**Radio-controlled tracked mulcher**

**Who needs it**
- Contractors clearing scrub and saplings on road banks, dykes and firebreaks. A driver on board isn't safe there, and hand crews are slow.

**What it must do**
- 55 kW diesel power; at least three hours at full power on one fill.
- Shred standing brush and lying wood in a strip at least 1,300 mm wide.
- Work on banks up to 55°, heading up, down or across. A winch line may help on the steepest.
- Hold on the slope with the engine stopped.
- Carry 460 kg of tool load on the front lift, on top of the mulching head. The head must come off for other tools.
- At least 6 km/h on the level, and no marks on paved roads.

**Control and safety**
- Radio control from 100 m.
- A stop button or a lost radio link stops all motion. Stop functions to PL d, ISO 13849.
- 12 V electrics.

**Transport**
- Fits a 4,100 x 1,850 mm trailer bed, head fitted.
- No more than 3,000 kg ready to work.

**Environment**
- -15 to +40 °C, with mud, dust, chips, old fence wire and hidden stumps.
- Daily cleaning and checks without lifting gear.

**Business**
- 60 machines a year.
- Factory cost no more than €70,000.
- We are a steel fabricator. There is no money for press tools, and we have no balancing machine.

**Design reasoning**

**What the slope asks for**

The 55° bank sets the layout. I take a design mass of 2,500 kg. Along the slope that pulls with 2,500 × 9.81 × sin 55° = 20 kN. The belt pulls at a radius of 183 mm, so each sprocket must hold 1.84 kN m. Grip is harder: tan 55° is 1.43, more than rubber lugs can promise on soil. So the hull gets four welded eyes, sized for 40 kN each, for a winch line and for lashing.

For tipping, every kilogram belongs low down. I estimate the mass centre at 485 mm above ground. It then needs 485 × tan 55° = 693 mm of support on the downhill side. Belts 280 mm wide on a 1,320 mm gauge put the outer edge at 800 mm, and the lugs touch the ground out to 786. A wider gauge would steady it further, but a trailer bed of 1,850 mm also needs room for lashing at both sides. With the head carried low this balances up to 58°, only 3° beyond the bank, so the mass centre has to be measured before I call it enough.

**Where the heavy things go**

Engine and pumps make a row about 1,570 mm long, and the hull is 588 mm wide inside. They can't lie across, so the crankshaft runs fore and aft. The flywheel looks forward and the pumps lie under the nose. That leaves the tail for the radiator, as far as possible from the chips. A reversible fan blows its screen clean.

One fuel tank above the deck would be simpler, but its fuel would sit higher than 640 mm. I split it into two tanks on the track frames, inside the loops of the belts, between 303 and 509 mm high. Together they hold 54 litres, about 47 of them between the pick-ups and the vents. At 235 g/kWh, full power burns 15.4 l/h, so that is three hours. Each tank has a pick-up at both ends, and the one that a slope leaves dry shuts.

**Tracks**

Steel tracks grip better but mark roads, so the belts are rubber with steel core bars. I weigh shafts and clutches against hydrostatic drive. Shafts can't give each track smooth reverse from a radio stick, so each track has its own 33 cc pump and a bought final drive. This has a two-speed motor, a 25:1 reducer and a spring-applied brake. The fast range gives 2.6 kN m against the 1.84 needed. At 610°/s the sprocket makes 7 km/h. The slow range reaches about 6.2 kN m for pushing.

That torque sets the idler's spring. 6,240 N m at 183 mm is 34 kN in the belt, and in reverse the idler feels nearly twice that, about 65 kN. A spring softer than this would let the belt jump teeth. The tensioner has a 60 mm bore and an accumulator precharged to 250 bar, so at 20 °C it gives way only at 70 kN. Full recoil is 85 kN. At -15 °C the gas drops to about 220 bar, or 62 kN, which is too soft. A precharge for the cold, or a lower pressure in the slow range, has to be worked out before release. The yoke's back is 40 mm thick, with 84 mm of height left beside its hole. Its bending stress is 42.5 kN × 110 mm / 22,400 mm³ = 210 MPa, in S355.

The frames are laser-cut S355, 10 mm inside and 8 mm outside. Welded saddles carry the wheel loads from the axle collars, so the M12 screws only keep the axles in. The 16 rollers per machine make 960 a year. That pays for two simple foundry patterns, so they are ductile iron, turned at the seats. They are the exception. The cost aim and the missing press tools make most of the rest cut, folded and welded plate, with 2 mm folded hoods.

**Lift and head**

The lift must raise the head, which I put at 600 kg with its centre 1.46 m ahead of the pivot: 8.6 kN m. The 460 kg at the cross member adds 4.4, and the arms about 0.7. Two 60 mm cylinders at 160 bar push with 90 kN, on a lever of 265 mm at its shortest, which is 24 kN m. I count on 22 after friction, against 13.7 needed. A seat valve on each cylinder's base port holds the head if a hose fails. The head hangs by two hooks and is locked by four M20 bolts.

A motor straight on the rotor's end saves a belt, but its body stands 235 mm outside the side plate, where stumps hit first. A toothed belt lets the motor sit high behind the side plate, and leaves only a belt cover 83 mm deep outside it. The 37 cc motor gives 150 N m at 2,820 rpm, or 44 kW. Pulleys of 40 and 48 teeth turn the rotor at 2,350 rpm, so tips on a 380 mm circle run at 47 m/s. With the rotor at full load little of the 55 kW is left, and travel has to slow down.

The rotor is a drawn tube, 220 x 10 mm, with 33 bolted teeth in three helices whose forces cancel. Drawn tube has an even wall, which keeps the bought-in balancing small. Four welded weights do the rest. Spherical roller bearings forgive the misalignment of welded sides, and the right one floats 4 mm each way. Rings reach 20 mm into the drum's ends against fence wire. Sprockets, skids and counter blade are 450 HB wear steel; the lift's pins are 42CrMo4, with bronze bushes at its pivot.

The front flap shuts with 25 kN from a 40 mm cylinder at 200 bar. If a log stalls it in mid-span, the 70 x 8 mm hinge tube alone would see 25.1 kN × 1.47 m / 4 / 21,750 mm³ = 424 MPa, above yield. The flap's plate and ribs are welded to it and share the load. I estimate about 220 MPa, still to be tested.

**Hoses that cross a moving pivot**

A hose stretched straight over the lift's pivot would be torn when the head floats down. All of them therefore cross in slack upright bows between a clamp or clip on the hull and a block or valve on the lift. The main hoses may bend to a radius of 120 mm. I estimate 129 at full lift, which leaves little to spare and has to be tried.

Brakes hang on charge pressure alone, so they close when it is lost. Two relays in series feed every valve coil. The stop button drops one, the radio receiver the other, and a second channel runs through a bought safety controller. The aerial stands outside, on the front hood.

**Building and opening it**

Hull and track frames are welded and painted first. Hose clamps go on the bare hull. Then come idlers, final drives, fuel tanks and rollers, followed by the lift, valve bank and cooler. The power pack drops in from above, then the oil tank, hoop and hoods. The belts go on with the idlers drawn back, and the finished head is hooked on last. For daily checks the engine hood opens 70°, the nose hood 60°, and the rear cage swings aside 90° as a door. The battery slides out on a drawer.

**Check against the brief**

- **Power:** met, the diesel gives 55 kW at 2,500 rpm.
- **Endurance:** to be tested; 3.0 h at full power by calculation, with nothing to spare.
- **Cutting width:** met, 1,476 mm. The tracks are 1,600 mm wide, so their outer 62 mm run on uncut ground. How well the head shreds brush and lying wood is to be tested.
- **55° slopes:** missed on every heading until there is a winch line whose pull the controller can read, for without it the slope stop ends travel below 55°. By balance alone it is missed facing downhill, and across with the head fully raised. Across and uphill with the head carried low are still to be shown, for they hang on grip and on that line. By the estimated mass centre the machine then tips at 58° across and 61° facing uphill. Raised all the way, the head lifts the mass centre by about 110 mm, and these angles fall to about 53° and 55°. Facing downhill with the head carried, its support is only 576 mm ahead, so it drops onto the skids at 50°. Facing downhill, steeper banks must be worked with the head floating. Facing uphill, floating does harm: the head's 600 kg no longer hold the nose down, and the support behind the mass centre shrinks from 875 to about 450 mm, too little for 55°. So the safety controller reads its inclinometer and stops raising, and all travel but backing out, short of the slope where the machine tips or slides in its worst lift position, with the heaviest tool or none. Steeper banks need a winch line whose pull the controller can read, and eyes that lead it clear of belts and rotor; the four on the hull do so only facing downhill. Before release, the slope limit and the line's pull have to be worked out for each heading, with room for stumps and braking. Grip and engine lubrication at 55° are to be tested.
- **Holding with the engine stopped:** to be tested; each brake needs 1.84 kN m, and 2.2 at the 3,000 kg limit, which the supplier has to confirm. Where the belts would slide with the brakes shut, the winch line must hold the machine too.
- **460 kg on the lift:** met, 13.7 kN m needed and 22 available at the shortest lever. With the load as far out as the head's own centre it takes 15.9.
- **Removable head:** met, hooks and four bolts.
- **Speed:** met, 7 km/h by calculation.
- **Paved roads:** rubber belts serve this; marking is to be tested.
- **Trailer bed:** met, about 3,670 mm long with the head down and 1,648 mm wide over the head.
- **Mass:** not shown yet. My tally of pieces comes to about 2,660 kg dry, more than the design mass, and about 2,800 with fluids, only 7% under the 3,000 allowed, and the winch gear comes on top. To be weighed.
- **Radio range:** to be tested.
- **Stop functions and PL d:** the circuit is laid out for both, but not validated. How long the rotor runs on after a stop is to be tested.
- **12 V:** met, with a 12 V battery, a 14 V alternator and 12 V coils.
- **Cooling at +40 °C, cold start, mud, dust, chips, wire and hidden stumps:** to be tested.
- **Daily access:** met, hoods and cage have gas struts and open by hand.
- **€70,000:** not costed; bought units, steel and hours have to be added up before release. Folded plate, bought drives and one family of castings serve it.

The weakest steel is the box round the rear cross tube. I estimate 323 MPa there at full recoil, against a yield of 355, so the first machine gets strain gauges at that place. The fatigue life of its welds must be calculated first, and if it falls short, the box's 10 mm plates have to be thicker. The model still lacks the winch line whose pull the controller can read, and the eyes for headings other than downhill.

design.py (build123d, millimetres) builds the pieces and their assembly, and ends with product, the parts list, where each made piece names the folder of its shop programs. Its other words: bodies: what moves as one, the first standing still; joins: how the copies of a body hold; joints: a tree, each at 0 in the pose drawn; stops: copies that meet at the end of a range; loops: pins that close a linkage; couples: gears, screws, belts and cables; rolls: how it runs on the floor; cables: drawn only; order: each copy with the way it comes from, and how far; show: about six seconds of the product at work; along: threaded on before the wire is fixed; yearly: how many are made in a year; spec: the ratings, loads, sizes and flows of such a product; drives: what moves each axis; tools: tool points with their payload. Part 1 of 8:

FILE: design.py
"""Radio-controlled tracked mulcher: a 55 kW diesel carrier with hydrostatic drive, a front lift and a forestry head.

+y is forward and y = 0 lies at the sprockets. An outline is a list of corners (u, v), or (u, v, r) with a radius; a negative r is a chamfer.
Plates that stand along the machine are outlined in (y, z). Lift and head are dimensioned with the skids on the ground, and stand raised by LIFT_ANGLE.
"""

import math
from functools import cache

from build123d import *


SIDES = (-1, 1)  # left, right
CLEAR = {3: 3.4, 4: 4.5, 5: 5.5, 6: 6.6, 8: 9, 10: 11, 12: 13.5, 16: 17.5, 20: 22}  # clearance holes, ISO 273
PITCH = {3: 0.5, 4: 0.7, 5: 0.8, 6: 1, 8: 1.25, 10: 1.5, 12: 1.75, 16: 2, 18: 1.5, 20: 2.5, 22: 1.5, 33: 2}
HEX = {6: (10, 4, 5.2), 8: (13, 5.3, 6.8), 10: (16, 6.4, 8.4), 12: (18, 7.5, 10.8), 16: (24, 10, 14.8), 20: (30, 12.5, 18)}  # across flats, head, nut
LARGE_WASHER = (13, 37, 3)  # ISO 7093 M12
WELD_NUT = {8: (16, 10, 22.5), 16: (24, 13, 0)}  # across flats, height, flange: DIN 977 and DIN 929
PLAY = 0.4  # of a cut hole round what is welded or pinned in it
PACK = 2  # room left where a stiff piece goes into a weldment; a shim, chosen at assembly, fills it
TRIM_WALL, TRIM_LIP = 2, 4  # rubber edging of the openings that hoses and cables pass
MAIN_HOSE, MAIN_BEND, DRAIN_HOSE = 28, 120, 14  # compact spiral hose DN19, 420 bar, and its least bend radius: 6.6 m/s in the rotor's loop, 4.8 in the tracks'
SERVICE_HOSE = 12
CLIP_W, CLIP_WALL, CLIP_TAB, CLIP_ROOM = 15, 2.5, 2, 12  # rubber-lined P-clips: band, band with lining, doubled tab, screw to eye

# Rubber tracks, 280 x 72
TRACK_X, BELT_W, CARCASS, LUG, LINK = 660, 280, 26, 24, 72
LUG_GAP, LUG_SKEW, MID_GROOVE, WINDOW = 16, 42, 36, (30, 44)
HORN = [(17, 0), (48, 0), (38, -32), (22, -32)]  # guide horns
SPROCKET, SPROCKET_R, SPROCKET_TEETH, SPROCKET_T = (0, 270), 170, 16, 25
SPROCKET_TOOTH = [(160, -20), (171, -18), (192, -8, 4), (192, 8, 4), (171, 18), (160, 20)]
IDLER, IDLER_R, IDLER_T, IDLER_TRAVEL = (1680, 215), 165, 25, (-45, 35)
IDLER_HUB_D, IDLER_HOLES = 84, (6, 52, 98)  # lightening holes: count, diameter, radius
ROLLER_R, ROLLERS = 90, [(230 + 226 * k, 140) for k in range(6)]
TOP_ROLLER_R, TOP_ROLLERS = 75, [(325, 565), (1125, 565)]
TREAD_IN, WAIST, ROLLER_CORE = 53, (33, 42), 54  # a roller's treads begin so far from the middle of the belt; its waist's radius and half length
BEARING, WHEEL_SEAL, SEAL_ROOM = (35, 62, 18), (45, 62, 10), 11  # taper rollers 32007, packed with grease behind cassette seals
BEARING_SHIM, END_PLAY = (35.1, 45, 1), 0.06  # each wheel is gauged, and a pack of 0.8 to 1.7, in steps of 0.05, goes behind its outer cone for 0.03 to 0.09 of end play
COLLAR_L, IDLER_COLLAR_L, AXLE_D, AXLE_THREAD, AXLE_SHORT = 40, 18, 42, 28, 0.5  # an axle ends short of its collars, so its screws clamp cones and shim to its shoulders
SADDLE, SADDLE_T = (50, 12, 38), 10  # width, and from where to where it lies beside an axle

# Track frames; across, they are measured from the middle of the belt
FRAME_IN, OUTER_T, INNER_T = 121, 8, 10
FRAME_TOP, FRAME_BOTTOM, FRAME_FRONT = 305, 62, 1718
FRAME_FORE = [(1150, 600, 28), (1165, 500, 30), (1335, 470, 20), (1335, FRAME_TOP, 20), (FRAME_FRONT, FRAME_TOP, 30), (FRAME_FRONT, FRAME_BOTTOM, 45)]
FRAME_WINDOW = [(280, 490, 40), (296, 600, 28), (354, 600, 28), (368, 490, 40), (425, FRAME_TOP, 20), (1080, FRAME_TOP, 15), (1080, 490, 40), (1090, 600, 28)]
OUTER_PLATE = [(165, 75, 15), (165, 415), *FRAME_WINDOW, *FRAME_FORE, (240, FRAME_BOTTOM, 200)]
INNER_PLATE = [(0, 125), (0, 410), (170, 440, 60), *FRAME_WINDOW, *FRAME_FORE, (240, FRAME_BOTTOM, 200)]
DRIVE_PLATE_R = 158
ROOF_Y, ROOF_Z, ROOF_T = (250, 1460), 299, 8
ROOF_TONGUE = (1685, 65, 20)  # the roof runs on at both sides of the idler: to where, and how wide at root and tip
BULKHEAD_Y, BULKHEAD_Z, BULKHEAD_T, BULKHEAD_HOLE = 1232, 150, 25, 20  # the tensioner finds the yoke's line in this hole before it is bolted
ARCH, ARCH_T = (88, 190, 240), 10  # half its opening, foot, crown
RAIL_Y, RAIL, RAIL_BOLTS = (1440, 1700), (15, 40), [(1518 + 55 * k, 168) for k in range(3)]
RAIL_WASHER = (10.5, 20, 2)  # ISO 7089 M10; it spans a rail bolt's slot
SLIDE_PLAY, RAIL_SET = 1, 2  # round the yoke's legs; liners are chosen for it, and the wear rails are set up to so far up or down in their slots
YOKE_T, YOKE_H, YOKE_OUT, YOKE_NOSE = 15, 50, FRAME_IN - PACK - SLIDE_PLAY, 35
YOKE_BACK, YOKE_BACK_T = 1470, 40
YOKE_BRIDGE = [(36, -30, 6), (46, -5, 8), (86, -5, 8), (94, -23), (YOKE_OUT - 2, -23), (YOKE_OUT - 2, 23), (100, 23), (80, 70, 15)]  # it arches over the front roller's treads
TENSION_RAM, TENSION_LENGTHS, TENSIONER_PORT = (72, 60, 35), (28, 32, 22), (16, 47, 36)  # barrel, bore, rod; base, piston, gland; the port's face aside, above and ahead of the base
RIB_Y, RIB_Z, RIB = (1105, 1680), 228, (6, 24)
STRIP_Y, STRIP_Z, STRIP_T = (195, 1400), (78, 180), 4
HATCH, HATCH_SIZE, HATCH_SCREWS = (1038, 262), (165, 46, 5), (-63, 63)
SIGHT_HOLE = (1406, 266, 40)
FUEL_Y, FUEL_HALF, FUEL_TOP, FUEL_CHAMFER, TANK_T = (450, 1060), 116, 512, 36, 3
FUEL_FLOOR, FUEL_BOLTS = (415, 1095, 4), [(u, y) for y in (430, 1080) for u in (-70, 70)]
FUEL_INLET, FUEL_BALANCE, FUEL_SENDER, FUEL_DRAIN, FUEL_VENT_Y = (517, 425), (835, 345), (905, 325), (980, 322), 865
FUEL_FEEDS = [(FUEL_Y[0] + 35, 322), (FUEL_Y[1] - 35, 322)]  # a pick-up at each end of each tank
VENT_AT, VENT_BRACKET, VENT_HOSE_D, VENT_HOLE = (398, 920, 1055), (45, 40, 12), 13, 20  # the vents stand upright under the front hood, above the fuel on any working slope
HOSE_GUARD_Y, HOSE_GUARD_Z, HOSE_GUARD_T = (430, 960), 285, 4

# Final drives
DRIVE_PILOT, DRIVE_PCD, HUB_PILOT, HUB_PCD, DRIVE_BOLTS, DRIVE_RATIO = 165, 196, 210, 240, 8, 25
DRIVE_PORTS = 70  # the ports' face lies so far ahead of the axis
GUARD_R, GUARD_T, GUARD_LEG, GUARD_RISE = 150, 10, 370, 21  # the lower leg rises to the rear cross tube
GUARD_X, GUARD_COVER_T, GUARD_COVER_LEG, GUARD_PCD = 400, 4, 70, 110
GUARD_TOE, GUARD_THROAT, GUARD_FRONT, GUARD_Z = GUARD_COVER_LEG + 5, 170, 420, (185, 416)  # the side plate's rear edge is hollow, for a spanner on the motor's hoses
GUARD_SIDE = [(GUARD_TOE, 142), (187, GUARD_Z[0]), (GUARD_FRONT, GUARD_Z[0], 30), (GUARD_FRONT, 320, 30), (GUARD_LEG, GUARD_Z[1]), (GUARD_TOE, GUARD_Z[1]),
              (GUARD_TOE, 404), (GUARD_THROAT, 380, 70), (GUARD_THROAT, 215, 70), (GUARD_TOE, 154)]

# Hull
HULL_X, HULL_T, HULL_R, FLOOR_Z, TAIL_Y, DECK_Z = 300, 6, 15, 180, -290, 640
HULL_IN = HULL_X - HULL_T
FLOOR = [(TAIL_Y, FLOOR_Z), (1700, FLOOR_Z), (1860, 340), (1860, 410)]
NOSE_PLATE = [FLOOR[-1], (1860, 600, 400), (1767, 742)]
HULL_FORE = [(TAIL_Y, 172), (1703, 172, 25), (1868, 337, 25), (1868, 602, 410), (1776, 742, 18), (1745, 742), (1715, 790), (1100, 790), (1100, DECK_Z, 10)]
BAY_STEP_Y, CHEEK_REAR = 20, 900
CROSS_TUBE, CROSS_TUBES = (100, 6, 12), [(350, 255), (1150, 255)]  # side, wall, corner
HOSE_WINDOWS = [(810, 465, 150, 290, 20), (1010, 588, 150, 70, 20)]  # y, z, width, height, corner: to the tracks and to the lift
CHEEK_X, CHEEK_T, DOUBLER_T = 413, 10, 12
CHEEK = [(1070, 180, 20), (1320, 180, 30), (1320, 300, 30), (1110, 520, 60), (1089, DECK_Z), (1089, 800, 10), (1011, 800, 10), (1011, 696, 6), (CHEEK_REAR, 696, 10), (CHEEK_REAR, 420, 60)]
DOUBLER = [(1070, 190, 5), (1340, 190, 5), (1340, 300, 30), (1070, 545, 30), (925, 545, 30), (925, 370, 30)]
TIE_Y, TIE_T, TIE_TOP = (CHEEK_REAR + 10, 1080), 10, DECK_Z - 2
BEARER_Y, BEARER_Z, BEARER = (80, 720), 378, (90, 60, 10)
LEDGE_Y, LEDGE_Z, LEDGE = (1110, 1640), 668, (30, 8)
LEDGE_BOLTS = [(s * 279, y) for s in SIDES for y in (1140, 1610)]
BELLY_HATCHES, BELLY_OPENING, BELLY_COVER = [(s * 205, 1485) for s in SIDES], (130, 300, 20), (160, 370, 15)  # beside the valve bank
BAY_X, BAY_T, BAY_FRONT, BAY_TOP = CHEEK_X + CHEEK_T, 6, 1000, 1064
BAY_OUT = BAY_X + BAY_T
CONSOLE, CONSOLE_T = [(1152, 790), (1530, 790), (1435, 945, 15), (1216, 945, 15)], 3
DISPLAY, DISPLAY_SIZE, DISPLAY_WINDOW, DISPLAY_SCREWS = (1350, 870), (135, 90, 30), (100, 60), (120, 76)
KEY_SWITCH, BUTTON_HOLE = (1240, 835), 22.5  # IEC 60947-5-1 panel hole
BUMPER, BUMPER_T, BUMPER_BOLTS, BUMPER_STUD = (680, 172, 345), 10, [(-120, 222), (-120, 290)], (80, 262)
TOW_EYE, TOW_REAR, TOW_FRONT = (140, 65, 35, 36, 20), (-215, 190), (270, 1775)  # foot, reach, radius, hole, thickness; (y, z) on the hull's sides; (x, y) on the floor's slope

# Tail: its frame is (x, s up the leaning face, n out of it)
TAIL_Z, TAIL_LEAN = 385, 22
TAIL = Plane(origin=(0, TAIL_Y, TAIL_Z), x_dir=(1, 0, 0), z_dir=(0, -math.cos(math.radians(TAIL_LEAN)), -math.sin(math.radians(TAIL_LEAN))))
TAIL_T, TAIL_DEPTH, TAIL_TOP, TAIL_WINDOW, MULLION = 10, 260, 766, (300, 90, 670), (130, 24)
SCREEN, SCREEN_T, SCREEN_MESH = (15, 745), 2, (345, 50, 690)
SCREEN_SCREWS = [(s * 330, v) for s in SIDES for v in (65, 370, 675)]
CAGE_X, CAGE_T, CAGE_BARS, BAR_T, BAR_W = BAY_OUT + PACK, 10, [15 + 228 * k for k in range(4)], 12, 38
CAGE_SIDE = [(-8, 0), (765, 0, 8), (775, -12, 8), (812, -12, 15), (812, 45, 15), (760, 66, 30), (-8, 66, 12)]
CAGE_HINGES, CAGE_KNUCKLE, CAGE_RANGE = (100, 500), 40, 90  # the cage is a door on the left wall; it leans out, and a gas spring carries its weight
CAGE_AXIS = (-CAGE_X - CAGE_T - CAGE_KNUCKLE / 2, CAGE_KNUCKLE / 2)  # x, n
CAGE_STAY, STAY_POST = [(-330, 65), (-355, -230)], (20, 16)  # (x, n) of the gas spring's pins under the cage and under the tail floor; diameter and length of the floor's post
BAR_BOW = [(CAGE_X, 58), (365, 58, 60), (262, 135, 150)]
BAR_CROWN, CAGE_RIB_X, CAGE_POST, TOP_RIB_X, RIB_T = 168, 130, (380, 40), 245, 10
TOP_RAIL, TOP_RAIL_SIZE, CAGE_TIE, CAGE_TIE_D = (786, 22), (26.9, 2.6), (724, 26), 12
COOLER_HALF, COOLER_S, COOLER_N, FAN_S, FAN_R = 330, (50, 710), -150, 380, 255
COOLER_BOLTS = [(s * 350, v) for s in SIDES for v in (130, 630)]
COOLER_PORTS = [(s * 275, v) for s in SIDES for v in (105, 655)]
SHROUD_T, SHROUD_R, SHROUD_DEPTH, BRIDGE_T, BRIDGE_W, BRIDGE_N = 3, 263, 80, 6, 110, -235
COOLER_FLANGE, GUARD_SLOT, BRIDGE_WINDOW = 8, (8, 11, 90), (160, 150, 92)  # slot: width (ISO 13857, for blades 20 or more behind it), pitch, greatest length; window: x, length, width
FAN_KEY, GUARD_LUG, GUARD_LUG_ANGLES = (5, 25), (280, 24, 6), (60, 120, 240, 300)  # key to DIN 6885; lug: radius of its screw, width, thickness
HEADER, HEADER_SIZE, HEADER_EAR, HEADER_SCREWS = (-300, -50, 1080), (150, 220, 62), 7, [(s * 87, 0) for s in SIDES]  # cold, the coolant stands at 1,115, above the cooler and every hose
SHELF, SHELF_BOLTS = (-198, 1005, 200, 5), [(HEADER[1] + s * 75, 1025) for s in SIDES]  # inner edge, foot, width, thickness
BRIDGE_BOLTS = [(s * 316, FAN_S + v) for s in SIDES for v in (-32, 32)]
SHROUD_BOLTS = [(0, FAN_S + s * 312) for s in SIDES]
FAN_MOTOR_BOLTS = [(s * 53.2, FAN_S) for s in SIDES]  # SAE A flange, pilot 82.55
FAN_MOTOR_L, FAN_DRAIN_X = 105, 196  # its drain leaves the rear cover, and runs forward beside its two hoses

# Roll hoop
HOOP_HALF, HOOP_TOP, HOOP_FOOT, HOOP_Y, HOOP_TUBE, HOOP_R, HOOP_PLATE_T = 485, 1210, 645, 1050, (60, 80, 4), 180, 5
HOOP_SLEEVE, FOOT_SLEEVE = (14, 20), (18, 24)  # bore and outside of the sleeves that keep the bolts from crushing the tube
HOOP_OPENING, HOOP_FOOT_BOLTS, ISOLATOR = (304, 1085, 110), (670, 775), (-362, 725)

# Hoods: the engine hood and the nose hood swing up on gas struts; the front hood and the cooler hood are screwed on
HOOD_T, HOOD_TOP, HOOD_R, HOOD_SEAM_Y, SEAM = 2, 1160, 90, 575, 3
FRONT_HOOD = [(HOOD_SEAM_Y + SEAM, 793), (980, 868), (980, 1200), (HOOD_SEAM_Y + SEAM, 1200)]
ENGINE_HOOD = [(HOOD_SEAM_Y, 957), (HOOD_SEAM_Y, 1200), (-195, 1200), (-140, 1060, 100), (-109, 1011)]
SIDE_PANEL = [(HOOD_SEAM_Y, 792), (HOOD_SEAM_Y, 954), (-107, 1008), (85, 700, 25)]
MESH_WINDOW, MESH_T = [(543, 824, 12), (543, 917, 12), (20, 960, 12), (128, 748, 12)], 1
VENT_Z, VENT_W, VENT_PITCH = (1078, 1118), 11, 26
HOOD_VENTS, FRONT_VENTS = [340 + VENT_PITCH * k for k in range(9)], [610 + VENT_PITCH * k for k in range(13)]
INTAKE, INTAKE_D, OVAL, OVAL_SIZE, OVAL_HOLE, OVAL_SCREWS = (834, 945), 96, (682, 938), (124, 86), 76, (-48, 48)
FRONT_HOOD_SCREWS = [(600, 820), (958, 888), (600, 1040), (958, 1040)]
HANDLE, HANDLE_SCREWS, HANDLE_BOSS, HANDLE_CAM, SPINDLE = (122, 1034), (-29, 29), (20, 11), (70, 16, 4), (12, 8)  # spindle: diameter, square
HOOD_X, HOOD_RANGE, HINGE_X, HINGE_R, HINGE_SCREWS = BAY_OUT + 1, 70, 290, 6, (36, 52)
HOOD_HINGE = (HOOD_SEAM_Y + SEAM / 2, HOOD_TOP + HOOD_T + HINGE_R)
STRIKER, STRIKER_SCREWS = (50, 16, 10), (-17, 17)
STRUT_LUG, STRUT_LUG_T, STRUT_NECK, ACCESS_D = 25, 6, 26, 18
HOOD_STRUT_X, HOOD_STRUT = -331, [(400, HOOD_TOP - STRUT_LUG), (250, DECK_Z + STRUT_LUG)]  # its pins on the hood and on the hull
NOSE_STRUT_X, NOSE_STRUT_RISE, NOSE_STRUT_Y = 274, 170, 1330
PIVOT_SCREW, GUIDE_SCREW = (6, 9, 8, 3, 13, 3.1), (8, 11, 10, 10, 16, 3.8)  # DIN 923: diameter and length of thread, shoulder and head
AERIAL = (0, 940, HOOD_TOP + HOOD_T)
BEACON, HORN_SIZE = (-150, *AERIAL[1:]), (90, 28, 36, 160)  # the beacon shelters behind the hoop; the horn's diameter and depth, and how far it stands beside and above its bolt
COOLER_HOOD = [(-199, 1200), (-144, 1060, 100), (-98, 985), (-511, 945), (-616, 1200)]
COOLER_HOOD_Y, COOLER_HOOD_SLOPE, COOLER_HOOD_SCREWS = -185, 8, [(-200, 1010), (-490, 975)]
LATCH_X, LATCH_RUN, LATCH_SCREWS, LATCH_RANGE = 225, 335, (-20, 20), 90
NOSE_RIDGE, NOSE_SLOPES, NOSE_R, NOSE_CHANNEL = (1365, 1080), (21.5, 12.5), 80, (146, 121, 25)  # slopes: fore, aft; channel: top, floor, depth
NOSE_FACE = [(1770, 740), (1612, 1025)]
NOSE_X, NOSE_PIVOT, NOSE_RANGE, NOSE_HEEL, NOSE_LATCH_Y = HULL_X + 0.8, (1765, 722), 60, 756, 1132
NOSE_EAR = [(1742, 741, 6), (1752, 708, 10), (1787.7, 708, 8)]
NOSE_HOOD = [NOSE_FACE[1], (1612, 1200), (1099, 1200), (1099, NOSE_HEEL), (1150, NOSE_HEEL), (1220, 925, 20), (1425, 921, 20), (1520, 750, 20), *NOSE_EAR]
NOSE_SLOTS, NOSE_SLOT = [(1648 - 30 * k, 855) for k in range(4)], (115, 11, 121)  # length, width, angle
STOP_RUN = 215
STOP_LEAD, STOP_LOOP = 5, 80  # the stop button's leads, and how far the corners of their service loop lie below its clips
HULL_CLIP, HOOD_CLIP = (64, 44), (-150, 32)  # the loop's clips: on the hull's side, up and behind the nose's front; on the hood, x and up the front

# Lift
PIVOT, LIFT_ANGLE, LIFT_RANGE = (1000, 450), 10, (-5, 30)
RAM_BASE, RAM_EYE, RAM_X, RAM = (1265, 255), (1750, 470), 357, (72, 60, 35)  # barrel, bore, rod
RAM_VALVE, RAM_COIL = (40, 30, 45, 100), (28, 45)  # the load-holding valve on a lift cylinder: width, height, from and to along the barrel; its coil's diameter and length
RAM_PORT, RAM_BOSS, RAM_PIPE = 62, 22, (10, 88, 75)  # the base port's place along a barrel; a port's boss; the lift's steel pipe to the rod side: diameter, start, height
RAM_CLAMP, RAM_SEAT_L, COIL_LEAD, COIL_LEAD_X = (960, 350), 110, 6, 25  # (y, z) of a lift cylinder's hoses in their clamp; its seat; the coil's lead, and how far outboard of the cylinder it runs
RAM_BOW = (-35, 95, 275, 100)  # the corners of their slack bow: behind and ahead of the clamp; crest and end, above the valve
PROP, PROP_AT, PROP_BOLTS = (340, 44, 44, 4), (75, 1385), (-120, 120)  # length, inside width and depth, thickness; where it is stowed on the oil tank
ARM_T, ARM_X, PIVOT_D, PIN_D, SLEEVE_D, SLEEVE_L, BUSH_WALL, BUSH_L = 10, (314, 402), 40, 30, 70, 111, 3, 40
ARM_REAR = [(1700, 370, 100), (1400, 392, 100), (940, 392, 58), (940, 508, 58), (1400, 508, 100), (1770, 535, 45), (1795, 490), (1890, 490)]
ARM_WEB, ARM_WEB_T = [(1000, 495), (1400, 495), (1750, 512)], 6
BEAM_Y, BEAM_Z, BEAM_T, BEAM_R, BEAM_CHIN = (1895, 1985), (240, 460), 8, 20, 52
BEAM_HOLES = [(s * 155, z) for s in SIDES for z in (325, 400)] + [(s * 270, 368) for s in SIDES]
EAR_BOLTS, SHIM = [(1930, 298), (1930, 420)], (56, 180, 1)  # the ears pass the arms with play, which shims take up
BLOCK, BLOCK_Y, BLOCK_SEAT = (110, 50, 102), 1845, (490, 10)
MAIN_BLOCK, MAIN_BOLTS = (140, 50, 122), (-60, 60)
MAIN_PORTS = [(-32, 90, 33), (32, 90, 33), (32, 45, 18)]  # x, z, thread: ISO 9974-1 M33 x 2, and M18 x 1.5 for the drain, sealed on the milled face
SERVICE_PORTS = [(x, z, 18) for z in (76, 32) for x in (-18, 18)]  # ISO 9974-1 M18 x 1.5
BLOCK_BOLTS = (-46, 46)
MAIN_CLAMP, SERVICE_CLAMP, CLAMP_W, CLAMP_COVER = (80, 40, 45, 8), (36, 27, 20, 6), 30, 3  # twin clamps DIN 3015-3, 4D and 1D: length, height, hose pitch, bolt
MAIN_CLAMP_X, SERVICE_CLAMP_X, CLAMP_TILT, DRAIN_CLIP_RUN = 370, (346, 384), 15, 38  # the clamps point the hoses up, clear of the raised arms; the drain's clip stands ahead of them
BOW_ANGLE, BOW_LEAD = 55, 85  # the hoses' slack bow over each arm: how steeply it leaves its chord, and how far its corners lie from clamp and block
KEEPER, KEEPER_DEPTH, KEEPER_SCREWS, PIN_HEAD = (80, 32, 6), 6, (-25, 25), 14  # axle holder after DIN 15058

# Head
HEAD_IN, HEAD_T = 742, 10
HEAD_OUT = HEAD_IN + HEAD_T
ROTOR, ROTOR_TUBE, ROTOR_HALF = (2520, 225), (220, 10), 737  # welded and drawn tube to EN 10305-2, whose wall is as even as its strip
SKID, SKID_T, SKID_R, SKID_W = [(2095, 42), (2280, 0), (2872, 0), (2950, 118)], 8, 30, 70
SKID_TOP, SKID_BOLTS = [(2895, 165, 15), (2835, 105, 20), (2715, 112, 15), (2660, 52, 30), (2470, 52), (2390, 72, 30), (2100, 102, 10)], [(2890, 108), (2745, 80), (2700, 38), (2410, 42), (2135, 75)]
HEAD_SIDE = [(2952, 215, 60), (2932, 305, 60), (2860, 420, 100), (2765, 520, 60), (2700, 595, 40), (2330, 610, 40), (2250, 705, 30), (2020, 705, 30), (2005, 380, 40), (2082, 240, 40)]
SIDE_RIBS, SIDE_RIB = [(2538, 497, 230), (2675, 385, 160)], (5, 12)  # y, z, length
SIDE_BOLTS, KNEE_BOLT = [(2594, 434), (2337, 138), (2123, 199)], (2545, 1045)  # they shut tapped holes for accessories
SIDE_RIM, SIDE_RIM_W = [(2005, 380), (2020, 705), (2250, 705), (2290, 657)], 55
HEAD_HOOD, HEAD_HOOD_T, HEAD_HOOD_R = [(2303, 105), (2303, 322), (2443, 462), (2690, 462)], 6, 20
HEAD_SHELL, SHELL_T, SHELL_R = [(HEAD_HOOD[0][0] - HEAD_HOOD_T, 175), (2094, 245), (2094, 526), (2590, 526), (2650, HEAD_HOOD[-1][1] + HEAD_HOOD_T)], 4, 12
WEB_T, WEB_FRONT = 5, 2560
HEAD_BACK, HEAD_DECK = HEAD_SHELL[1][0] - SHELL_T, HEAD_SHELL[2][1] + SHELL_T
MOTOR_BAY, MOTOR_BAY_X, MOTOR_BAY_T = [(HEAD_BACK, 345), (2022, 385), (2032, 692), (2236, 692), (2236, HEAD_DECK)], -470, 4
MOTOR_BAY_MOUTH, MOTOR_BAY_EYES, BAY_EYE_D, BAY_RIB = (-570, 2124, 150, 120), [(-700, 640), (-580, 640)], 44, (-660, 530, 6, 260, 16)  # rib: x, z, thickness, length, height
BAY_COVER, BAY_SCREWS, BAY_FRAME_T = (186, 176), (130, 148), 3
DRAIN_X, DRAIN, CLEAN_OUT = (-220, 0, 220, 580), (30, 25), (-580, 220, 90)  # notches in the box's lowest edge, one a cell; the one under the motor takes a hand: x, width, length
HOSE_POST, LIFTING_LUG, LUG_H, SLING_Y = (-580, 2244, 60, 880), (-690, 2134), 94, 2460  # the two lugs on the deck stand over the mass centre
EAR = [(1895, 262, 20), (1995, 262), (HEAD_BACK, 330), (HEAD_BACK, HEAD_DECK, SHELL_R + SHELL_T), (2320, HEAD_DECK), (2320, 545), (2075, 600, 50), (1895, 450, 20)]
EAR_T, HITCH_T = 12, 6
HOOK, HOOK_X, HOOK_T = [(1957, 476), (1925, 494, 10), (1884, 494, 12), (1884, 430, 4), (1893, 430), (1904, 450)], 260, 15
EAR_GUIDE, EAR_GUIDE_Z = [(0, 0), (24, -55, 4), (40, -55, 4), (40, 5), (EAR_T + 8, 65), (EAR_T, 65), (EAR_T, 0)], 355  # (outward, forward) from an ear's rear edge
BLADE_Z, BLADE_T, BLADE_BOLT_Z, BLADE_BOLTS = (110, 190, 235), 15, 138, [-650 + 260 * k for k in range(6)]
SKIRT_Z, SKIRT_T, SKIRT_BAR, SKIRT_BOLT_Z = (80, 318), 8, (36, 5), 298
TEETH, TOOTH_PITCH, TOOTH_W, HOLDER_T = 33, 44.8, 42, 40  # cutting width 1,476, tip circle 380
HELIX, HELIX_TURNS = 11, 4  # three helices of 11 teeth, a third of a turn apart: neither a force nor a couple is left over
TOOTH_ANGLES = [360 * (k * HELIX_TURNS / HELIX + k // HELIX * HELIX / TEETH) for k in range(TEETH)]
HOLDER = [(-30, 90), (-30, 128), (0, 128), (0, 176), (40, 170, 5), (40, 132, 4), (62, 118, 10), (78, 70)]  # (behind the tooth's seat, out from the axis)
TOOTH, TOOTH_BOLT_R = [(0, 128), (-35, 128), (-35, 168), (-42, 185.3), (0, 177)], 152
DISC_T, DISC_X, DISC_BOSS, REGISTER = 25, 664, 50, (120, 4)  # the register for a stub's flange is cut after welding, in line with the other
STUB_D, STUB_FLANGE, STUB_PCD = 60, 15, 92
WEIGHT, WEIGHT_T, WEIGHT_X = (70, ROTOR_TUBE[0] / 2 - ROTOR_TUBE[1], 80), 40, DISC_X + 9  # radii and angle of a balance weight; it lies in the tube, clear of the disc's weld
WRAP_T, WRAP_GAP = 25, 2  # the anti-wrap ring, and the gap round it in the tube's end
ROTOR_BEARING, ROTOR_BEARING_X, FLOAT = (50, 90, 23), 714, 4  # 22210; the right one floats so far each way
HOUSING_D, HOUSING_FLANGE, HOUSING_PCD, CAP_T, SEAL = 130, (196, 10), 164, 6, (60, 80, 8)
GREASE_X, GREASE_WAY, GREASE_REACH, GREASE_ACCESS = HEAD_OUT + HOUSING_FLANGE[1] / 2, 3, 28, 22  # the way through flange and cap, the nipple's extension, the hole over it in the belt cover
PULLEY_X, PULLEY_BOSS, PULLEY_W, PULLEY_HUB, PULLEY_BORE, PULLEY_KEY = 770, 8, 46, 38, 45, (14, 9, 36)  # key to DIN 6885 B: 83 MPa at the relief valves' torque
END_WASHER = (62, 12)  # stays flat under the 100 kN of its bolt, which hold a pulley by friction to 330 N m
BELT_PITCH, BELT_TEETH, BELT_WIDTH, PULLEY_TEETH = 14, 112, 37, (48, 40)  # 14M belt; rotor, motor; its teeth pass the cover's posts at 28
DRIVE_SPAN, DRIVE_ANGLE = 475.7, 148
MOTOR_PLATE, MOTOR_PLATE_BOLTS, MOTOR_PCD, MOTOR_PILOT, MOTOR_SHAFT, MOTOR_HOLE = (240, 190, 12), (170, 140), 116, 80, 30, 165
MOTOR_TRAVEL = (15, 6)  # toward the rotor, to change the belt, and away from it
JACK_LUG = (329, 15, 40, 30)  # place along the belt, thickness, width, height
COVER_R, COVER_DEPTH, COVER_T, COVER_POSTS = 160, 80, 3, [(u, v) for u in (116, 304) for v in (-50, 50)]
FLAP_HINGE, FLAP_SHUT, FLAP_RANGE, FLAP_HALF, FLAP_T = (2705, 520), -48, 130, 733, 5
FLAP_TUBE = (70, 8)  # it carries the ram's full thrust out to the pins when the flap shuts on a log
FLAP = [(FLAP_TUBE[0] / 2, -3), (300, -3), (472, -123)]
KNUCKLE_L, KNUCKLE_FLOOR, KNUCKLE_NIPPLE, KNUCKLE_BEVEL = 60, 8, 13, 5
FLAP_RIB, FLAP_RIB_X = [(476, -103), (314, 42, 40)], (-722, -360, 360, 722)
FLAP_STOP, FLAP_RESERVE = (30, 80, 30), 3  # the flap meets its stops with so much of the ram's stroke left
FLAP_LEVER, FLAP_RAM_BASE, FLAP_RAM, LUG_X, CLEVIS_D = (45, 111), (2200, 635), (50, 40, 22), 31, 16
UPRIGHT = [(2340, HEAD_DECK), (2622, HEAD_DECK), (2600, 620, 60), (2640, 1020, 60), (2965, 1227, 10), (2925, 1295, 10), (2660, 1103, 60), (2515, 1070, 35), (2365, 600, 40)]
UPRIGHT_WINDOW, UPRIGHT_T, UPRIGHT_BOLTS = [(2414, 606, 12), (2545, 606, 12), (2580, 980, 12), (2535, 980, 12)], 25, [(2400, 570), (2580, 570)]
PUSH_BAR, PUSH_BAR_ANGLE, PUSH_TUBE = (2898, 1230), 34, (80, 60, 5, 10)
GUSSET, HOSE_EYE, HOSE_EYE_D, HANGER_RIM = (170, 150, 8), (2560, 1070), 90, 12

# Power pack and tanks
CRANK = (760, 530)  # flywheel housing's face, SAE 4
BELL_PILOT, BELL_SPIGOT = 361.95, (361.9, 5)  # the flywheel housing's bore, SAE J617 No. 4; diameter and length of the spigot that centres the pumps in it
ENGINE_FEET, FOOT_Z, MOUNT_H = [(s * 245, y) for s in SIDES for y in (-590, -130)], -110, 42
BELL_L, BELL_PCD, PUMP_PILOT, PUMP_BOLTS, PUMP_L = 70, 381, 101.6, (-73, 73), (380, 220, 200)  # SAE B flanges
CRADLE_X, CRADLE_Y, CRADLE, CRADLE_BOLTS, PUMP_BELLY = 115, CROSS_TUBES[1][0], (50, 150, 70, 10), (-22, 22), 85  # half its inside, half its span, width, thickness
MOUNT_PAD, MOUNT_HOLES = (70, 130, 12), (-48, 48)
AIR_PAD, SILENCER_X, SILENCER_FEET, FILLER_X = (74, 330), 335, [(372, 330), (372, 665)], 346
OIL_TANK, TANK_DECK_T, TANK_PAD = (-130, 255, 1125, 1625, 930), 6, (60, 1230, 300, 150, 10)  # 48 litres
TRAVEL_Y, TOOL_Y = (1090, 900), 1365  # the piston pumps' sections
GEAR_Y, SUCTION_X = (1485, 1550, 1600), 215  # the gear pump's sections: charge, fan, services
SUCTIONS, OIL_DRAIN, CASE_RETURN = [(SUCTION_X, y) for y in GEAR_Y[:2]], (170, 1595), (0, 735)
SUCTION_HOOD, SUCTION_MOUTH = (65, 240, 1315, 1575, 40), 120  # x and y from and to, height; the mouth is the rear part of its left end
NIPPLE, SUCTION_NIPPLE = (30, 24, 14, 35, 19), (35, 30, 21, 35, 25.4)  # shoulder, spigot, bore, length, and the bore of the hose
FILLER_NIPPLE, RETURN_NIPPLE = (48, 42, 32, 35, 38), (18, 12, 5, 35, 8)
PANEL_X, PANEL_Y, PANEL_TOP, PANEL_T, PANEL_FOOT = -148, (1140, 1600), 935, 5, 60
RELAY_BOX, RELAY_BOX_AT, BOARD, BOARD_HOLES = (190, 120, 50), (1275, 770), (100, 90, 1.6), (90, 80)
CONTROLLER, CONTROLLER_AT, RECEIVER, RECEIVER_AT = (150, 120, 45), (1500, 850), (120, 70, 40), (1275, 890)
VALVE_BANK, VALVE_BANK_Y, ACCUMULATORS = (200, 276, 130), 1457, [(s * 64, 105) for s in SIDES]
PILOT_BLOCK, BLEED_VALVE = (170, 22, 50), (14, 16)  # the bank's front plate; diameter and length of the bleed valve at each of its ends
BATTERY, BATTERY_Y, TRAY_T, TRAY_HALF, TRAY_L = (278, 175, 175), -168, 8, 245, 355  # EN 50342 LB3
TRAY_GUIDES, TRAY_PULL = [(s * 225, -190) for s in SIDES], 230
BATTERY_STOP, POST = (200, 8, 20), (115, 62, 18)  # post: x, y, diameter
STRAP_DRAW = 1  # the strap's feet stand off the tray, so that its bolts pull it onto the battery
FUSE_Y, FUSE_HOLDER, FUSE_SCREWS = 740, (30, 70, 22), (-23, 23)
TRAY_BOLTS = [(s * 200, y) for s in SIDES for y in (-235, -70)]


def polar(r, angle, centre=(0, 0)):
    return (centre[0] + r * math.cos(math.radians(angle)), centre[1] + r * math.sin(math.radians(angle)))


def ring(diameter, count, start=0, centre=(0, 0)):
    return [polar(diameter / 2, start + 360 * k / count, centre) for k in range(count)]


def grid(width, height, centre=(0, 0)):
    return [(centre[0] + a * width / 2, centre[1] + b * height / 2) for a in SIDES for b in SIDES]


def mirrored(half):
    """An outline's half at u > 0, followed by its mirror image."""
    return half + [(-p[0], *p[1:]) for p in reversed(half)]


def rounded(points, closed=True):
    """The wire through an outline's corners, with their radii and chamfers."""
    at, joints = [Vector(*p[:2]) for p in points], []
    for k, p in enumerate(points):
        r = p[2] if len(p) > 2 and (closed or 0 < k < len(at) - 1) else 0
        if not r:
            joints.append([at[k]])
            continue
        a, b = (at[k - 1] - at[k]).normalized(), (at[(k + 1) % len(at)] - at[k]).normalized()
        half = math.acos(a.dot(b)) / 2
        reach = r / math.tan(half) if r > 0 else -r
        crest = [at[k] + (a + b).normalized() * (r / math.sin(half) - r)] if r > 0 else []
        joints.append([at[k] + a * reach, *crest, at[k] + b * reach])
    edges = []
    for k, joint in enumerate(joints):
        if len(joint) > 1:
            edges.append(Edge.make_three_point_arc(*joint) if len(joint) == 3 else Edge.make_line(*joint))
        following = joints[(k + 1) % len(joints)][0]
        if (closed or k < len(joints) - 1) and (following - joint[-1]).length > 1e-6:
            edges.append(Edge.make_line(joint[-1], following))
    return Wire(edges)


def outline(points):
    face = Face(rounded(points))
    return face if face.normal_at().Z > 0 else -face


def beside(points, distance, closed=False):
    """The corners of the line that runs at a distance to the left of the given one."""
    at, moved = [Vector(*p[:2]) for p in points], []
    for k, p in enumerate(at):
        ways = [(b - a).normalized() for a, b, there in ((at[k - 1], p, k > 0), (p, at[(k + 1) % len(at)], k < len(at) - 1)) if there or closed]
        a, b = (Vector(-w.Y, w.X) for w in (ways[0], ways[-1]))
        q = p + (a + b) * (distance / (1 + a.dot(b)))
        moved.append((q.X, q.Y))
    return moved


def folded(points, t, r):
    """The section of a bent sheet: points are one face, the metal lies to their left, r is the inner radius unless a corner has its own."""
    near, far = [], []
    for k, (p, q) in enumerate(zip(points, beside(points, t))):
        inner = p[2] if len(p) > 2 else r
        if 0 < k < len(points) - 1:
            a, b = points[k - 1], points[k + 1]
            left = (p[0] - a[0]) * (b[1] - p[1]) > (p[1] - a[1]) * (b[0] - p[0])
            p, q = (*p[:2], inner + t * left), (*q, inner + t * (not left))
        near.append(p)
        far.append(q)
    return outline(near + far[::-1])


def holes(points, diameter):
    """Round holes in the sketch that is being drawn."""
    with Locations(*points):
        Circle(diameter / 2, mode=Mode.SUBTRACT)


def facing(point, way, across=None):
    """The place whose z axis points along way: a screw's head looks that way."""
    return Location(Plane(origin=point, x_dir=across, z_dir=way))


def drill(places, diameter, depth):
    with Locations(*places):
        Hole(diameter / 2, depth)


def cuboid(x, y, z, r=0):
    """A box between two values on each axis, its edges rounded by r."""
    box = Solid.make_box(x[1] - x[0], y[1] - y[0], z[1] - z[0], Plane((x[0], y[0], z[0])))
    return box.fillet(r, box.edges()) if r else box


def round_bar(start, end, diameter):
    way = Vector(end) - Vector(start)
    return Solid.make_cylinder(diameter / 2, way.length, Plane(start, z_dir=way))


def block(x, y, z, r=0, mode=Mode.ADD):
    add(cuboid(x, y, z, r), mode=mode)


def rod(start, end, diameter, mode=Mode.ADD):
    add(round_bar(start, end, diameter), mode=mode)


def turn(profile, plane=Plane.XY, mode=Mode.ADD):
    """Revolves a profile of (radius, z) about the plane's z axis."""
    revolve(plane.location * (Plane.XZ * outline(profile)), Axis(plane.origin, plane.z_dir), mode=mode)


def tapped_end(d, depth, z, way):
    """The profile of a blind tapped hole in a shaft's end, from its mouth to the drill's point; way is the direction into the metal."""
    core, bottom = (d - PITCH[d]) / 2, depth + 3 * PITCH[d]
    return [(d / 2, z), (d / 2, z + way * depth), (core, z + way * depth), (core, z + way * bottom), (0, z + way * (bottom + core * math.tan(math.radians(20))))]


def tube_section(w, h, wall, r):
    with BuildSketch() as section:
        RectangleRounded(w, h, r)
        RectangleRounded(w - 2 * wall, h - 2 * wall, r - wall, mode=Mode.SUBTRACT)
    return section.sketch


def skin(section, plane, trim, openings=()):
    """A hood: its inner section drawn along the plane's normal, trimmed to a side outline, pierced, and thickened outward."""
    surface = Shell.extrude(plane.offset(-1000) * rounded(section, closed=False), plane.z_dir * 2000)
    surface = Shell(surface.cut(Solid.make_box(1200, 6000, 3000, Plane((-600, -3000, -500))).cut(through(trim))).faces())
    if openings:
        surface = Shell(surface.cut(*openings).faces())
    return max((Solid.thicken(surface, way * HOOD_T) for way in SIDES), key=lambda s: s.bounding_box().size.X)


def through(face):
    """A side outline drawn right across the machine."""
    return Solid.extrude(Plane.YZ.offset(-700) * face, (1400, 0, 0))


def slot(centre, length, width, angle):
    return Pos(*centre) * Rot(0, 0, angle) * outline([(a * length / 2, b * width / 2, width / 2) for a, b in ((1, 1), (-1, 1), (-1, -1), (1, -1))])


def tail(s, n):
    """(y, z) of a point in the tail's frame."""
    return tuple(TAIL.from_local_coords((0, s, n)))[1:]


def sloping(point, angle):
    """The plane across a hood whose top runs through point (y, z) and rises toward the rear by angle."""
    return Plane(origin=(0, *point), x_dir=(1, 0, 0), z_dir=(0, *polar(1, 180 - angle)))


def belt_line(wheels, offset):
    """The straights and arcs of a belt that runs clockwise round wheels (centre, radius), at an offset from their rims: (length, wheel, start angle, sweep)."""
    normals = []
    for (a, ra), (b, rb) in zip(wheels, wheels[1:] + wheels[:1]):
        normals.append(math.degrees(math.atan2(b[1] - a[1], b[0] - a[0]) + math.acos((ra - rb) / math.dist(a, b))))
    line = []
    for k, ((a, ra), (b, rb)) in enumerate(zip(wheels, wheels[1:] + wheels[:1])):
        sweep = (normals[k - 1] - normals[k]) % 360
        line += [(math.radians(sweep) * (ra + offset), (a, ra), normals[k - 1], sweep), (math.sqrt(math.dist(a, b) ** 2 - (ra - rb) ** 2), (a, ra), normals[k], 0)]
    return line


def station(line, run):
    """The plane across a belt after so much run: x across it, y outward from its inner face, z against its run."""
    run %= sum(part[0] for part in line)
    for length, (centre, r), angle, sweep in line:
        if run <= length:
            angle -= sweep * run / length
            point = polar(0 if sweep else run, angle - 90, polar(r, angle, centre))
            return Plane(origin=(0, *point), x_dir=(1, 0, 0), z_dir=(0, *polar(1, angle + 90)))
        run -= length


def belt_body(line, section):
    """A belt's section carried round its line."""
    for length, (centre, r), angle, sweep in line:
        plane = Plane(origin=(0, *polar(r, angle, centre)), x_dir=(1, 0, 0), z_dir=(0, *polar(1, angle + 90)))
        yield Solid.revolve(plane * section, sweep, Axis((0, *centre), (-1, 0, 0))) if sweep else Solid.extrude(plane * section, -plane.z_dir * length)


def about(point, angle):
    """A turn about the cross axis through (y, z)."""
    return Pos(0, *point) * Rot(angle, 0, 0) * Pos(0, -point[0], -point[1])


def swung(point, centre, angle):
    return tuple((about(centre, angle) * Pos(0, *point)).position)[1:]


def aimed(x, start, end):
    """The place at start whose z axis points to end, both in (y, z)."""
    return facing((x, *start), (0, end[0] - start[0], end[1] - start[1]), (1, 0, 0))


def clip_eye(d):
    """(x, z) of a P-clip's eye, seen from its screw."""
    return (CLIP_ROOM + d / 2 + CLIP_WALL, d / 2 + CLIP_WALL)


RAISED = about(PIVOT, LIFT_ANGLE)
TRACK_LINE = belt_line([(SPROCKET, SPROCKET_R), *((p, TOP_ROLLER_R) for p in TOP_ROLLERS), (IDLER, IDLER_R), (ROLLERS[0], ROLLER_R)], CARCASS / 2)
MOTOR = polar(DRIVE_SPAN, DRIVE_ANGLE, ROTOR)

MOTOR_PORTS = [(-545, MOTOR[0] - 28, MAIN_HOSE), (-545, MOTOR[0] + 28, MAIN_HOSE), (-578, MOTOR[0], DRAIN_HOSE)]  # x, y, hose
BELT_CASE = Pos(*ROTOR) * Rot(0, 0, DRIVE_ANGLE)  # u runs from the rotor to the motor
PULLEY_R = [teeth * BELT_PITCH / math.tau - 1.4 for teeth in PULLEY_TEETH]
DRIVE_LINE = belt_line([(ROTOR, PULLEY_R[0]), (MOTOR, PULLEY_R[1])], 1.4)
FLAP_PLACE = Pos(0, *FLAP_HINGE) * Rot(FLAP_SHUT, 0, 0)
FLAP_EYE = tuple((FLAP_PLACE * Pos(0, *FLAP_LEVER)).position)[1:]
RAM_LENGTHS = [math.dist(RAM_BASE, swung(RAM_EYE, PIVOT, angle)) for angle in (LIFT_RANGE[0], LIFT_ANGLE, LIFT_RANGE[1])]  # closed, as drawn, open
RAM_PLUG = (0, -(RAM[0] + RAM_VALVE[1]) / 2 - 0.5, RAM_VALVE[3] + RAM_COIL[1])
FLAP_RAM_LENGTHS = [math.dist(FLAP_RAM_BASE, swung(FLAP_EYE, FLAP_HINGE, angle)) + more for angle, more in ((FLAP_RANGE, 0), (0, 0), (0, FLAP_RESERVE))]
FRAME_X = TRACK_X - FRAME_IN - INNER_T  # the track frames' inner faces
HOOP_MID = (HOOP_HALF - HOOP_TUBE[0] / 2, HOOP_TOP - HOOP_TUBE[0] / 2)
HOOP_BOLTS = [(0, HOOP_MID[1]), *mirrored([(HOOP_MID[0], 830), (HOOP_MID[0], 985), polar(HOOP_R, 45, (HOOP_MID[0] - HOOP_R, HOOP_MID[1] - HOOP_R)), (255, HOOP_MID[1])])]
PANEL_SCREWS = beside(MESH_WINDOW, -16, closed=True)
COOLER_TOP = sloping((COOLER_HOOD_Y, HOOD_TOP), -COOLER_HOOD_SLOPE)
NOSE_FORE, NOSE_AFT = (sloping(NOSE_RIDGE, slope) for slope in NOSE_SLOPES)
HOOD_SECTION, ENGINE_HOOD_SECTION = (mirrored([(x, -450), (x, 0, HOOD_R)]) for x in (BAY_OUT, HOOD_X))
NOSE_SECTION = mirrored([(NOSE_X, -500), (NOSE_X, 0, NOSE_R), (NOSE_CHANNEL[0], 0, 4), (NOSE_CHANNEL[1], -NOSE_CHANNEL[2], 6)])
NOSE_FRONT = Plane(origin=(0, *NOSE_FACE[0]), x_dir=(-1, 0, 0), z_dir=(0, NOSE_FACE[1][1] - NOSE_FACE[0][1], NOSE_FACE[0][0] - NOSE_FACE[1][0]))
LATCHES = [facing(COOLER_TOP.from_local_coords((s * LATCH_X, HOOD_T, LATCH_RUN)), COOLER_TOP.y_dir, (1, 0, 0)) for s in SIDES]
LATCH_RAIL = (LATCHES[1].inverse() * Pos(LATCH_X, *tail(*TOP_RAIL))).position  # the cage's top rail, seen from a latch
LATCH_REACH, LATCH_PIN = TOP_RAIL_SIZE[0] / 2 - LATCH_RAIL.Y, 12
NOSE_LATCH = (NOSE_LATCH_Y, NOSE_HEEL - STRIKER[1] + LATCH_REACH)
HINGES = [Pos(s * HINGE_X, *HOOD_HINGE) for s in SIDES]
HINGE_FIXINGS = [[p * Pos(u, v, -HINGE_R) for p in HINGES for u, v in grid(*HINGE_SCREWS) if v * way > 0] for way in (1, -1)]  # on the front hood, on the engine hood
NOSE_STRUT = [tuple(NOSE_FRONT.from_local_coords((0, NOSE_STRUT_RISE, -4 - HOOD_T - STRUT_LUG)))[1:], (NOSE_STRUT_Y, LEDGE_Z + TANK_DECK_T + STRUT_LUG)]
HOOD_STRUT_LENGTHS = [math.dist(swung(HOOD_STRUT[0], HOOD_HINGE, angle), HOOD_STRUT[1]) for angle in (0, -HOOD_RANGE)]  # shut, open
NOSE_STRUT_LENGTHS = [math.dist(swung(NOSE_STRUT[0], NOSE_PIVOT, angle), NOSE_STRUT[1]) for angle in (0, -NOSE_RANGE)]
CAGE_STAY_LENGTHS = [math.dist(swung(CAGE_STAY[0], CAGE_AXIS, angle), CAGE_STAY[1]) + more for angle, more in ((0, 0), (CAGE_RANGE, 0), (CAGE_RANGE, 5))]  # shut, open, full stroke
CLIP_LUG = NOSE_FRONT.location * facing((-HOOD_CLIP[0], HOOD_CLIP[1], -4 - HOOD_T - STRUT_LUG), (1, 0, 0), (0, 0, -1))
CABLE_CLIPS = [NOSE_FRONT.location * facing((HULL_IN, HULL_CLIP[0], -HULL_CLIP[1]), (-1, 0, 0), (0, 0, 1)), CLIP_LUG]  # on the hull, on the hood
CLAMP_SEAT_L = MAIN_CLAMP_X + MAIN_CLAMP[0] / 2 - HULL_X
CLAMP_SEAT_X = HULL_X + CLAMP_SEAT_L / 2
CLAMP_SEAT = Pos(0, TIE_Y[1], TIE_TOP) * Rot(CLAMP_TILT, 0, 0) * Pos(0, CLAMP_W / 2, -TIE_T)  # the middle of the seats' undersides
DRAIN_CLIP = CLAMP_SEAT * facing((HULL_X, DRAIN_CLIP_RUN, clip_eye(DRAIN_HOSE)[0] - MAIN_CLAMP[1] / 2), (1, 0, 0), (0, 0, -1))
RAM_SEAT_Z = RAM_CLAMP[1] - SERVICE_CLAMP[1] / 2
COIL_CLIP_X = COIL_LEAD_X + clip_eye(COIL_LEAD)[0]
STOP_BUTTON = facing(NOSE_AFT.from_local_coords((0, HOOD_T - NOSE_CHANNEL[2], STOP_RUN)), NOSE_AFT.y_dir)
HOOD_HANDLE_SCREWS = [(HANDLE[0] + u, HANDLE[1]) for u in HANDLE_SCREWS]
HOOD_STRIKER, NOSE_STRIKER = (HANDLE[0] + HANDLE_CAM[0] + 5, HANDLE[1] + (HANDLE_CAM[1] + STRIKER[1]) / 2), (NOSE_LATCH_Y, NOSE_HEEL - STRIKER[1] / 2)
BELLY_BOLTS = grid(BELLY_OPENING[0] - 40, BELLY_OPENING[1] + 40)
OVAL_FIXINGS = [(OVAL[0], OVAL[1] + v) for v in OVAL_SCREWS]
STRAP_BOLTS = [(s * (BATTERY[0] / 2 + 30), BATTERY_Y) for s in SIDES]
VALVE_BOLTS = grid(VALVE_BANK[0] + 24, VALVE_BANK[1] - 40, (0, VALVE_BANK_Y))
MOUNT_BOLTS = [(x, CRANK[0] + y + v) for x, y in ENGINE_FEET for v in MOUNT_HOLES]
PAD_TOP = CROSS_TUBES[1][1] + CROSS_TUBE[0] / 2 + MOUNT_PAD[2]
PANEL_BOLTS = [(PANEL_X - 38, y) for y in (PANEL_Y[0] + 30, PANEL_Y[1] - 30)]
FILTER_AT, BREATHER_AT = ((TANK_PAD[0] + u, TANK_PAD[1]) for u in (75, -85))
PAD_BOLTS = [(x, y + v) for x, y in (FILTER_AT, BREATHER_AT) for v in (-56, 56)]
PANEL_UNITS = [(RELAY_BOX, RELAY_BOX_AT), (CONTROLLER, CONTROLLER_AT), (RECEIVER, RECEIVER_AT)]
UNIT_SCREWS = [p for size, centre in PANEL_UNITS for p in grid(size[0] + 16, size[1] - 30, centre)]
SKID_LINE = [(*p, SKID_R) if 0 < k < len(SKID) - 1 else p for k, p in enumerate(beside(SKID, SKID_T))]


def in_case(points):
    """(y, z) of points given along and across the rotor's belt."""
    return [tuple((BELT_CASE * Pos(*p)).position)[:2] for p in points]


def keeper_screws(pin, d):
    """(y, z) of the two screws of the keeper that lies under a pin."""
    return [(pin[0] + u, pin[1] - d / 2 + KEEPER_DEPTH - KEEPER[1] / 2) for u in KEEPER_SCREWS]


# Standard parts


def hexagon(d, height):
    with BuildPart() as part:
        with BuildSketch():
            RegularPolygon(HEX[d][0] / 2, 6, major_radius=False)
        extrude(amount=height)
        r = HEX[d][0] / 2
        turn([(0, 0), (r, 0), (r * 1.2, r * 0.16), (r * 1.2, height - r * 0.16), (r, height), (0, height)], mode=Mode.INTERSECT)
    return part.part


@cache
def make_screw(name):
    """A screw or nut by its standard's name."""
    standard, size = name.split()
    d, length = (int(v) for v in (size[1:] + "x0").split("x")[:2])
    shank = [(0, 0), (0, -length), (d / 2, -length, -min(0.6, 0.12 * d)), (d / 2, 0)]
    heads = {
        "ISO4762": [({5: 4.25}.get(d, 0.8 * d), 0), ({5: 4.25}.get(d, 0.8 * d), d, -0.1 * d), (0, d)],
        "ISO7380": [(0.875 * d + 0.3 * (d == 4), 0), (0.875 * d + 0.3 * (d == 4), 0.1 * d), (0.7 * d, 0.4 * d, 0.4 * d), (0.36 * d, 0.55 * d), (0, 0.55 * d)],
        "ISO7045": [(d - 0.2 * (d == 3), 0), (d - 0.2 * (d == 3), 0.35 * d), (0.55 * d, 0.78 * d), (0, 0.78 * d)],
    }
    with BuildPart() as part:
        if standard == "ISO4032":
            add(hexagon(d, HEX[d][2]))
            Hole(d / 2)
        elif standard == "ISO4017":
            add(hexagon(d, HEX[d][1]))
            turn(shank)
        else:
            turn(shank + heads[standard] if standard in heads else shank[:3] + [(d / 2, -0.62 * d), (1.12 * d, 0)])
            top = heads[standard][-1][1] if standard in heads else 0
            with BuildSketch(Plane.XY.offset(top)):
                RegularPolygon((0.4 if standard == "ISO4762" else 0.32) * d, 6, major_radius=False)
            extrude(amount=-0.35 * d, mode=Mode.SUBTRACT)
    return part.part


def sleeve(bore, outside, length, edge=0):
    """A plain ring that stands on z = 0."""
    with BuildPart() as part:
        turn([(bore / 2, 0, -edge), (outside / 2, 0, -edge), (outside / 2, length, -edge), (bore / 2, length, -edge)])
    return part.part


def bearing_ring(bearing, land, race, outer):
    """A bearing's inner ring with its balls or rollers, or its outer ring."""
    seat, width, play = bearing[outer] / 2, bearing[2], 0.05 * outer
    with BuildPart() as part:
        turn([(seat, 0), (land + play, 0), (land + play, 3 - play), (race + play, 3 - play), (race + play, width - 3 + play), (land + play, width - 3 + play), (land + play, width), (seat, width)])
    return part.part


def make_bearing_inner_ring():
    return bearing_ring(BEARING, 24.5, 28, False)


def make_bearing_outer_ring():
    return bearing_ring(BEARING, 24.5, 28, True)


def make_rotor_bearing_inner_ring():
    return bearing_ring(ROTOR_BEARING, 33, 39, False)


def make_rotor_bearing_outer_ring():
    return bearing_ring(ROTOR_BEARING, 33, 39, True)


def spanner_flats(across, low, high):
    with BuildSketch(Plane.XY.offset(low)) as flats:
        RegularPolygon(across / 2, 6, major_radius=False)
    return Solid.extrude(flats.sketch.face(), (0, 0, high - low))


def weld_nut(d):
    across, height, flange = WELD_NUT[d]
    with BuildPart() as part:
        add(spanner_flats(across, 0, height))
        if flange:
            rod((0, 0, 0), (0, 0, 2), flange)
        Hole(d / 2)
    return part.part


def make_weld_nut_m8():
    return weld_nut(8)


def make_weld_nut_m16():
    return weld_nut(16)


def make_grease_nipple():
    with BuildPart() as part:
        add(spanner_flats(7, 0, 3))
        turn([(0, -5.5), (3, -5.5, -0.5), (3, 3), (2.2, 3), (2.2, 4.5), (3.25, 6), (2, 8), (0, 8)])
    return part.part


def edge_trim(width, height, r):
    """U-section edging round an opening in a plate that lies about z = 0."""
    with BuildPart() as part:
        with BuildSketch():
            RectangleRounded(width + 2 * TRIM_LIP, height + 2 * TRIM_LIP, r + TRIM_LIP)
            RectangleRounded(width - 2 * TRIM_WALL, height - 2 * TRIM_WALL, r - TRIM_WALL, mode=Mode.SUBTRACT)
        extrude(amount=HULL_T / 2 + TRIM_WALL, both=True)
        with BuildSketch():
            Rectangle(2 * width, 2 * height)
            RectangleRounded(width, height, r, mode=Mode.SUBTRACT)
        extrude(amount=HULL_T / 2, both=True, mode=Mode.SUBTRACT)
    return part.part
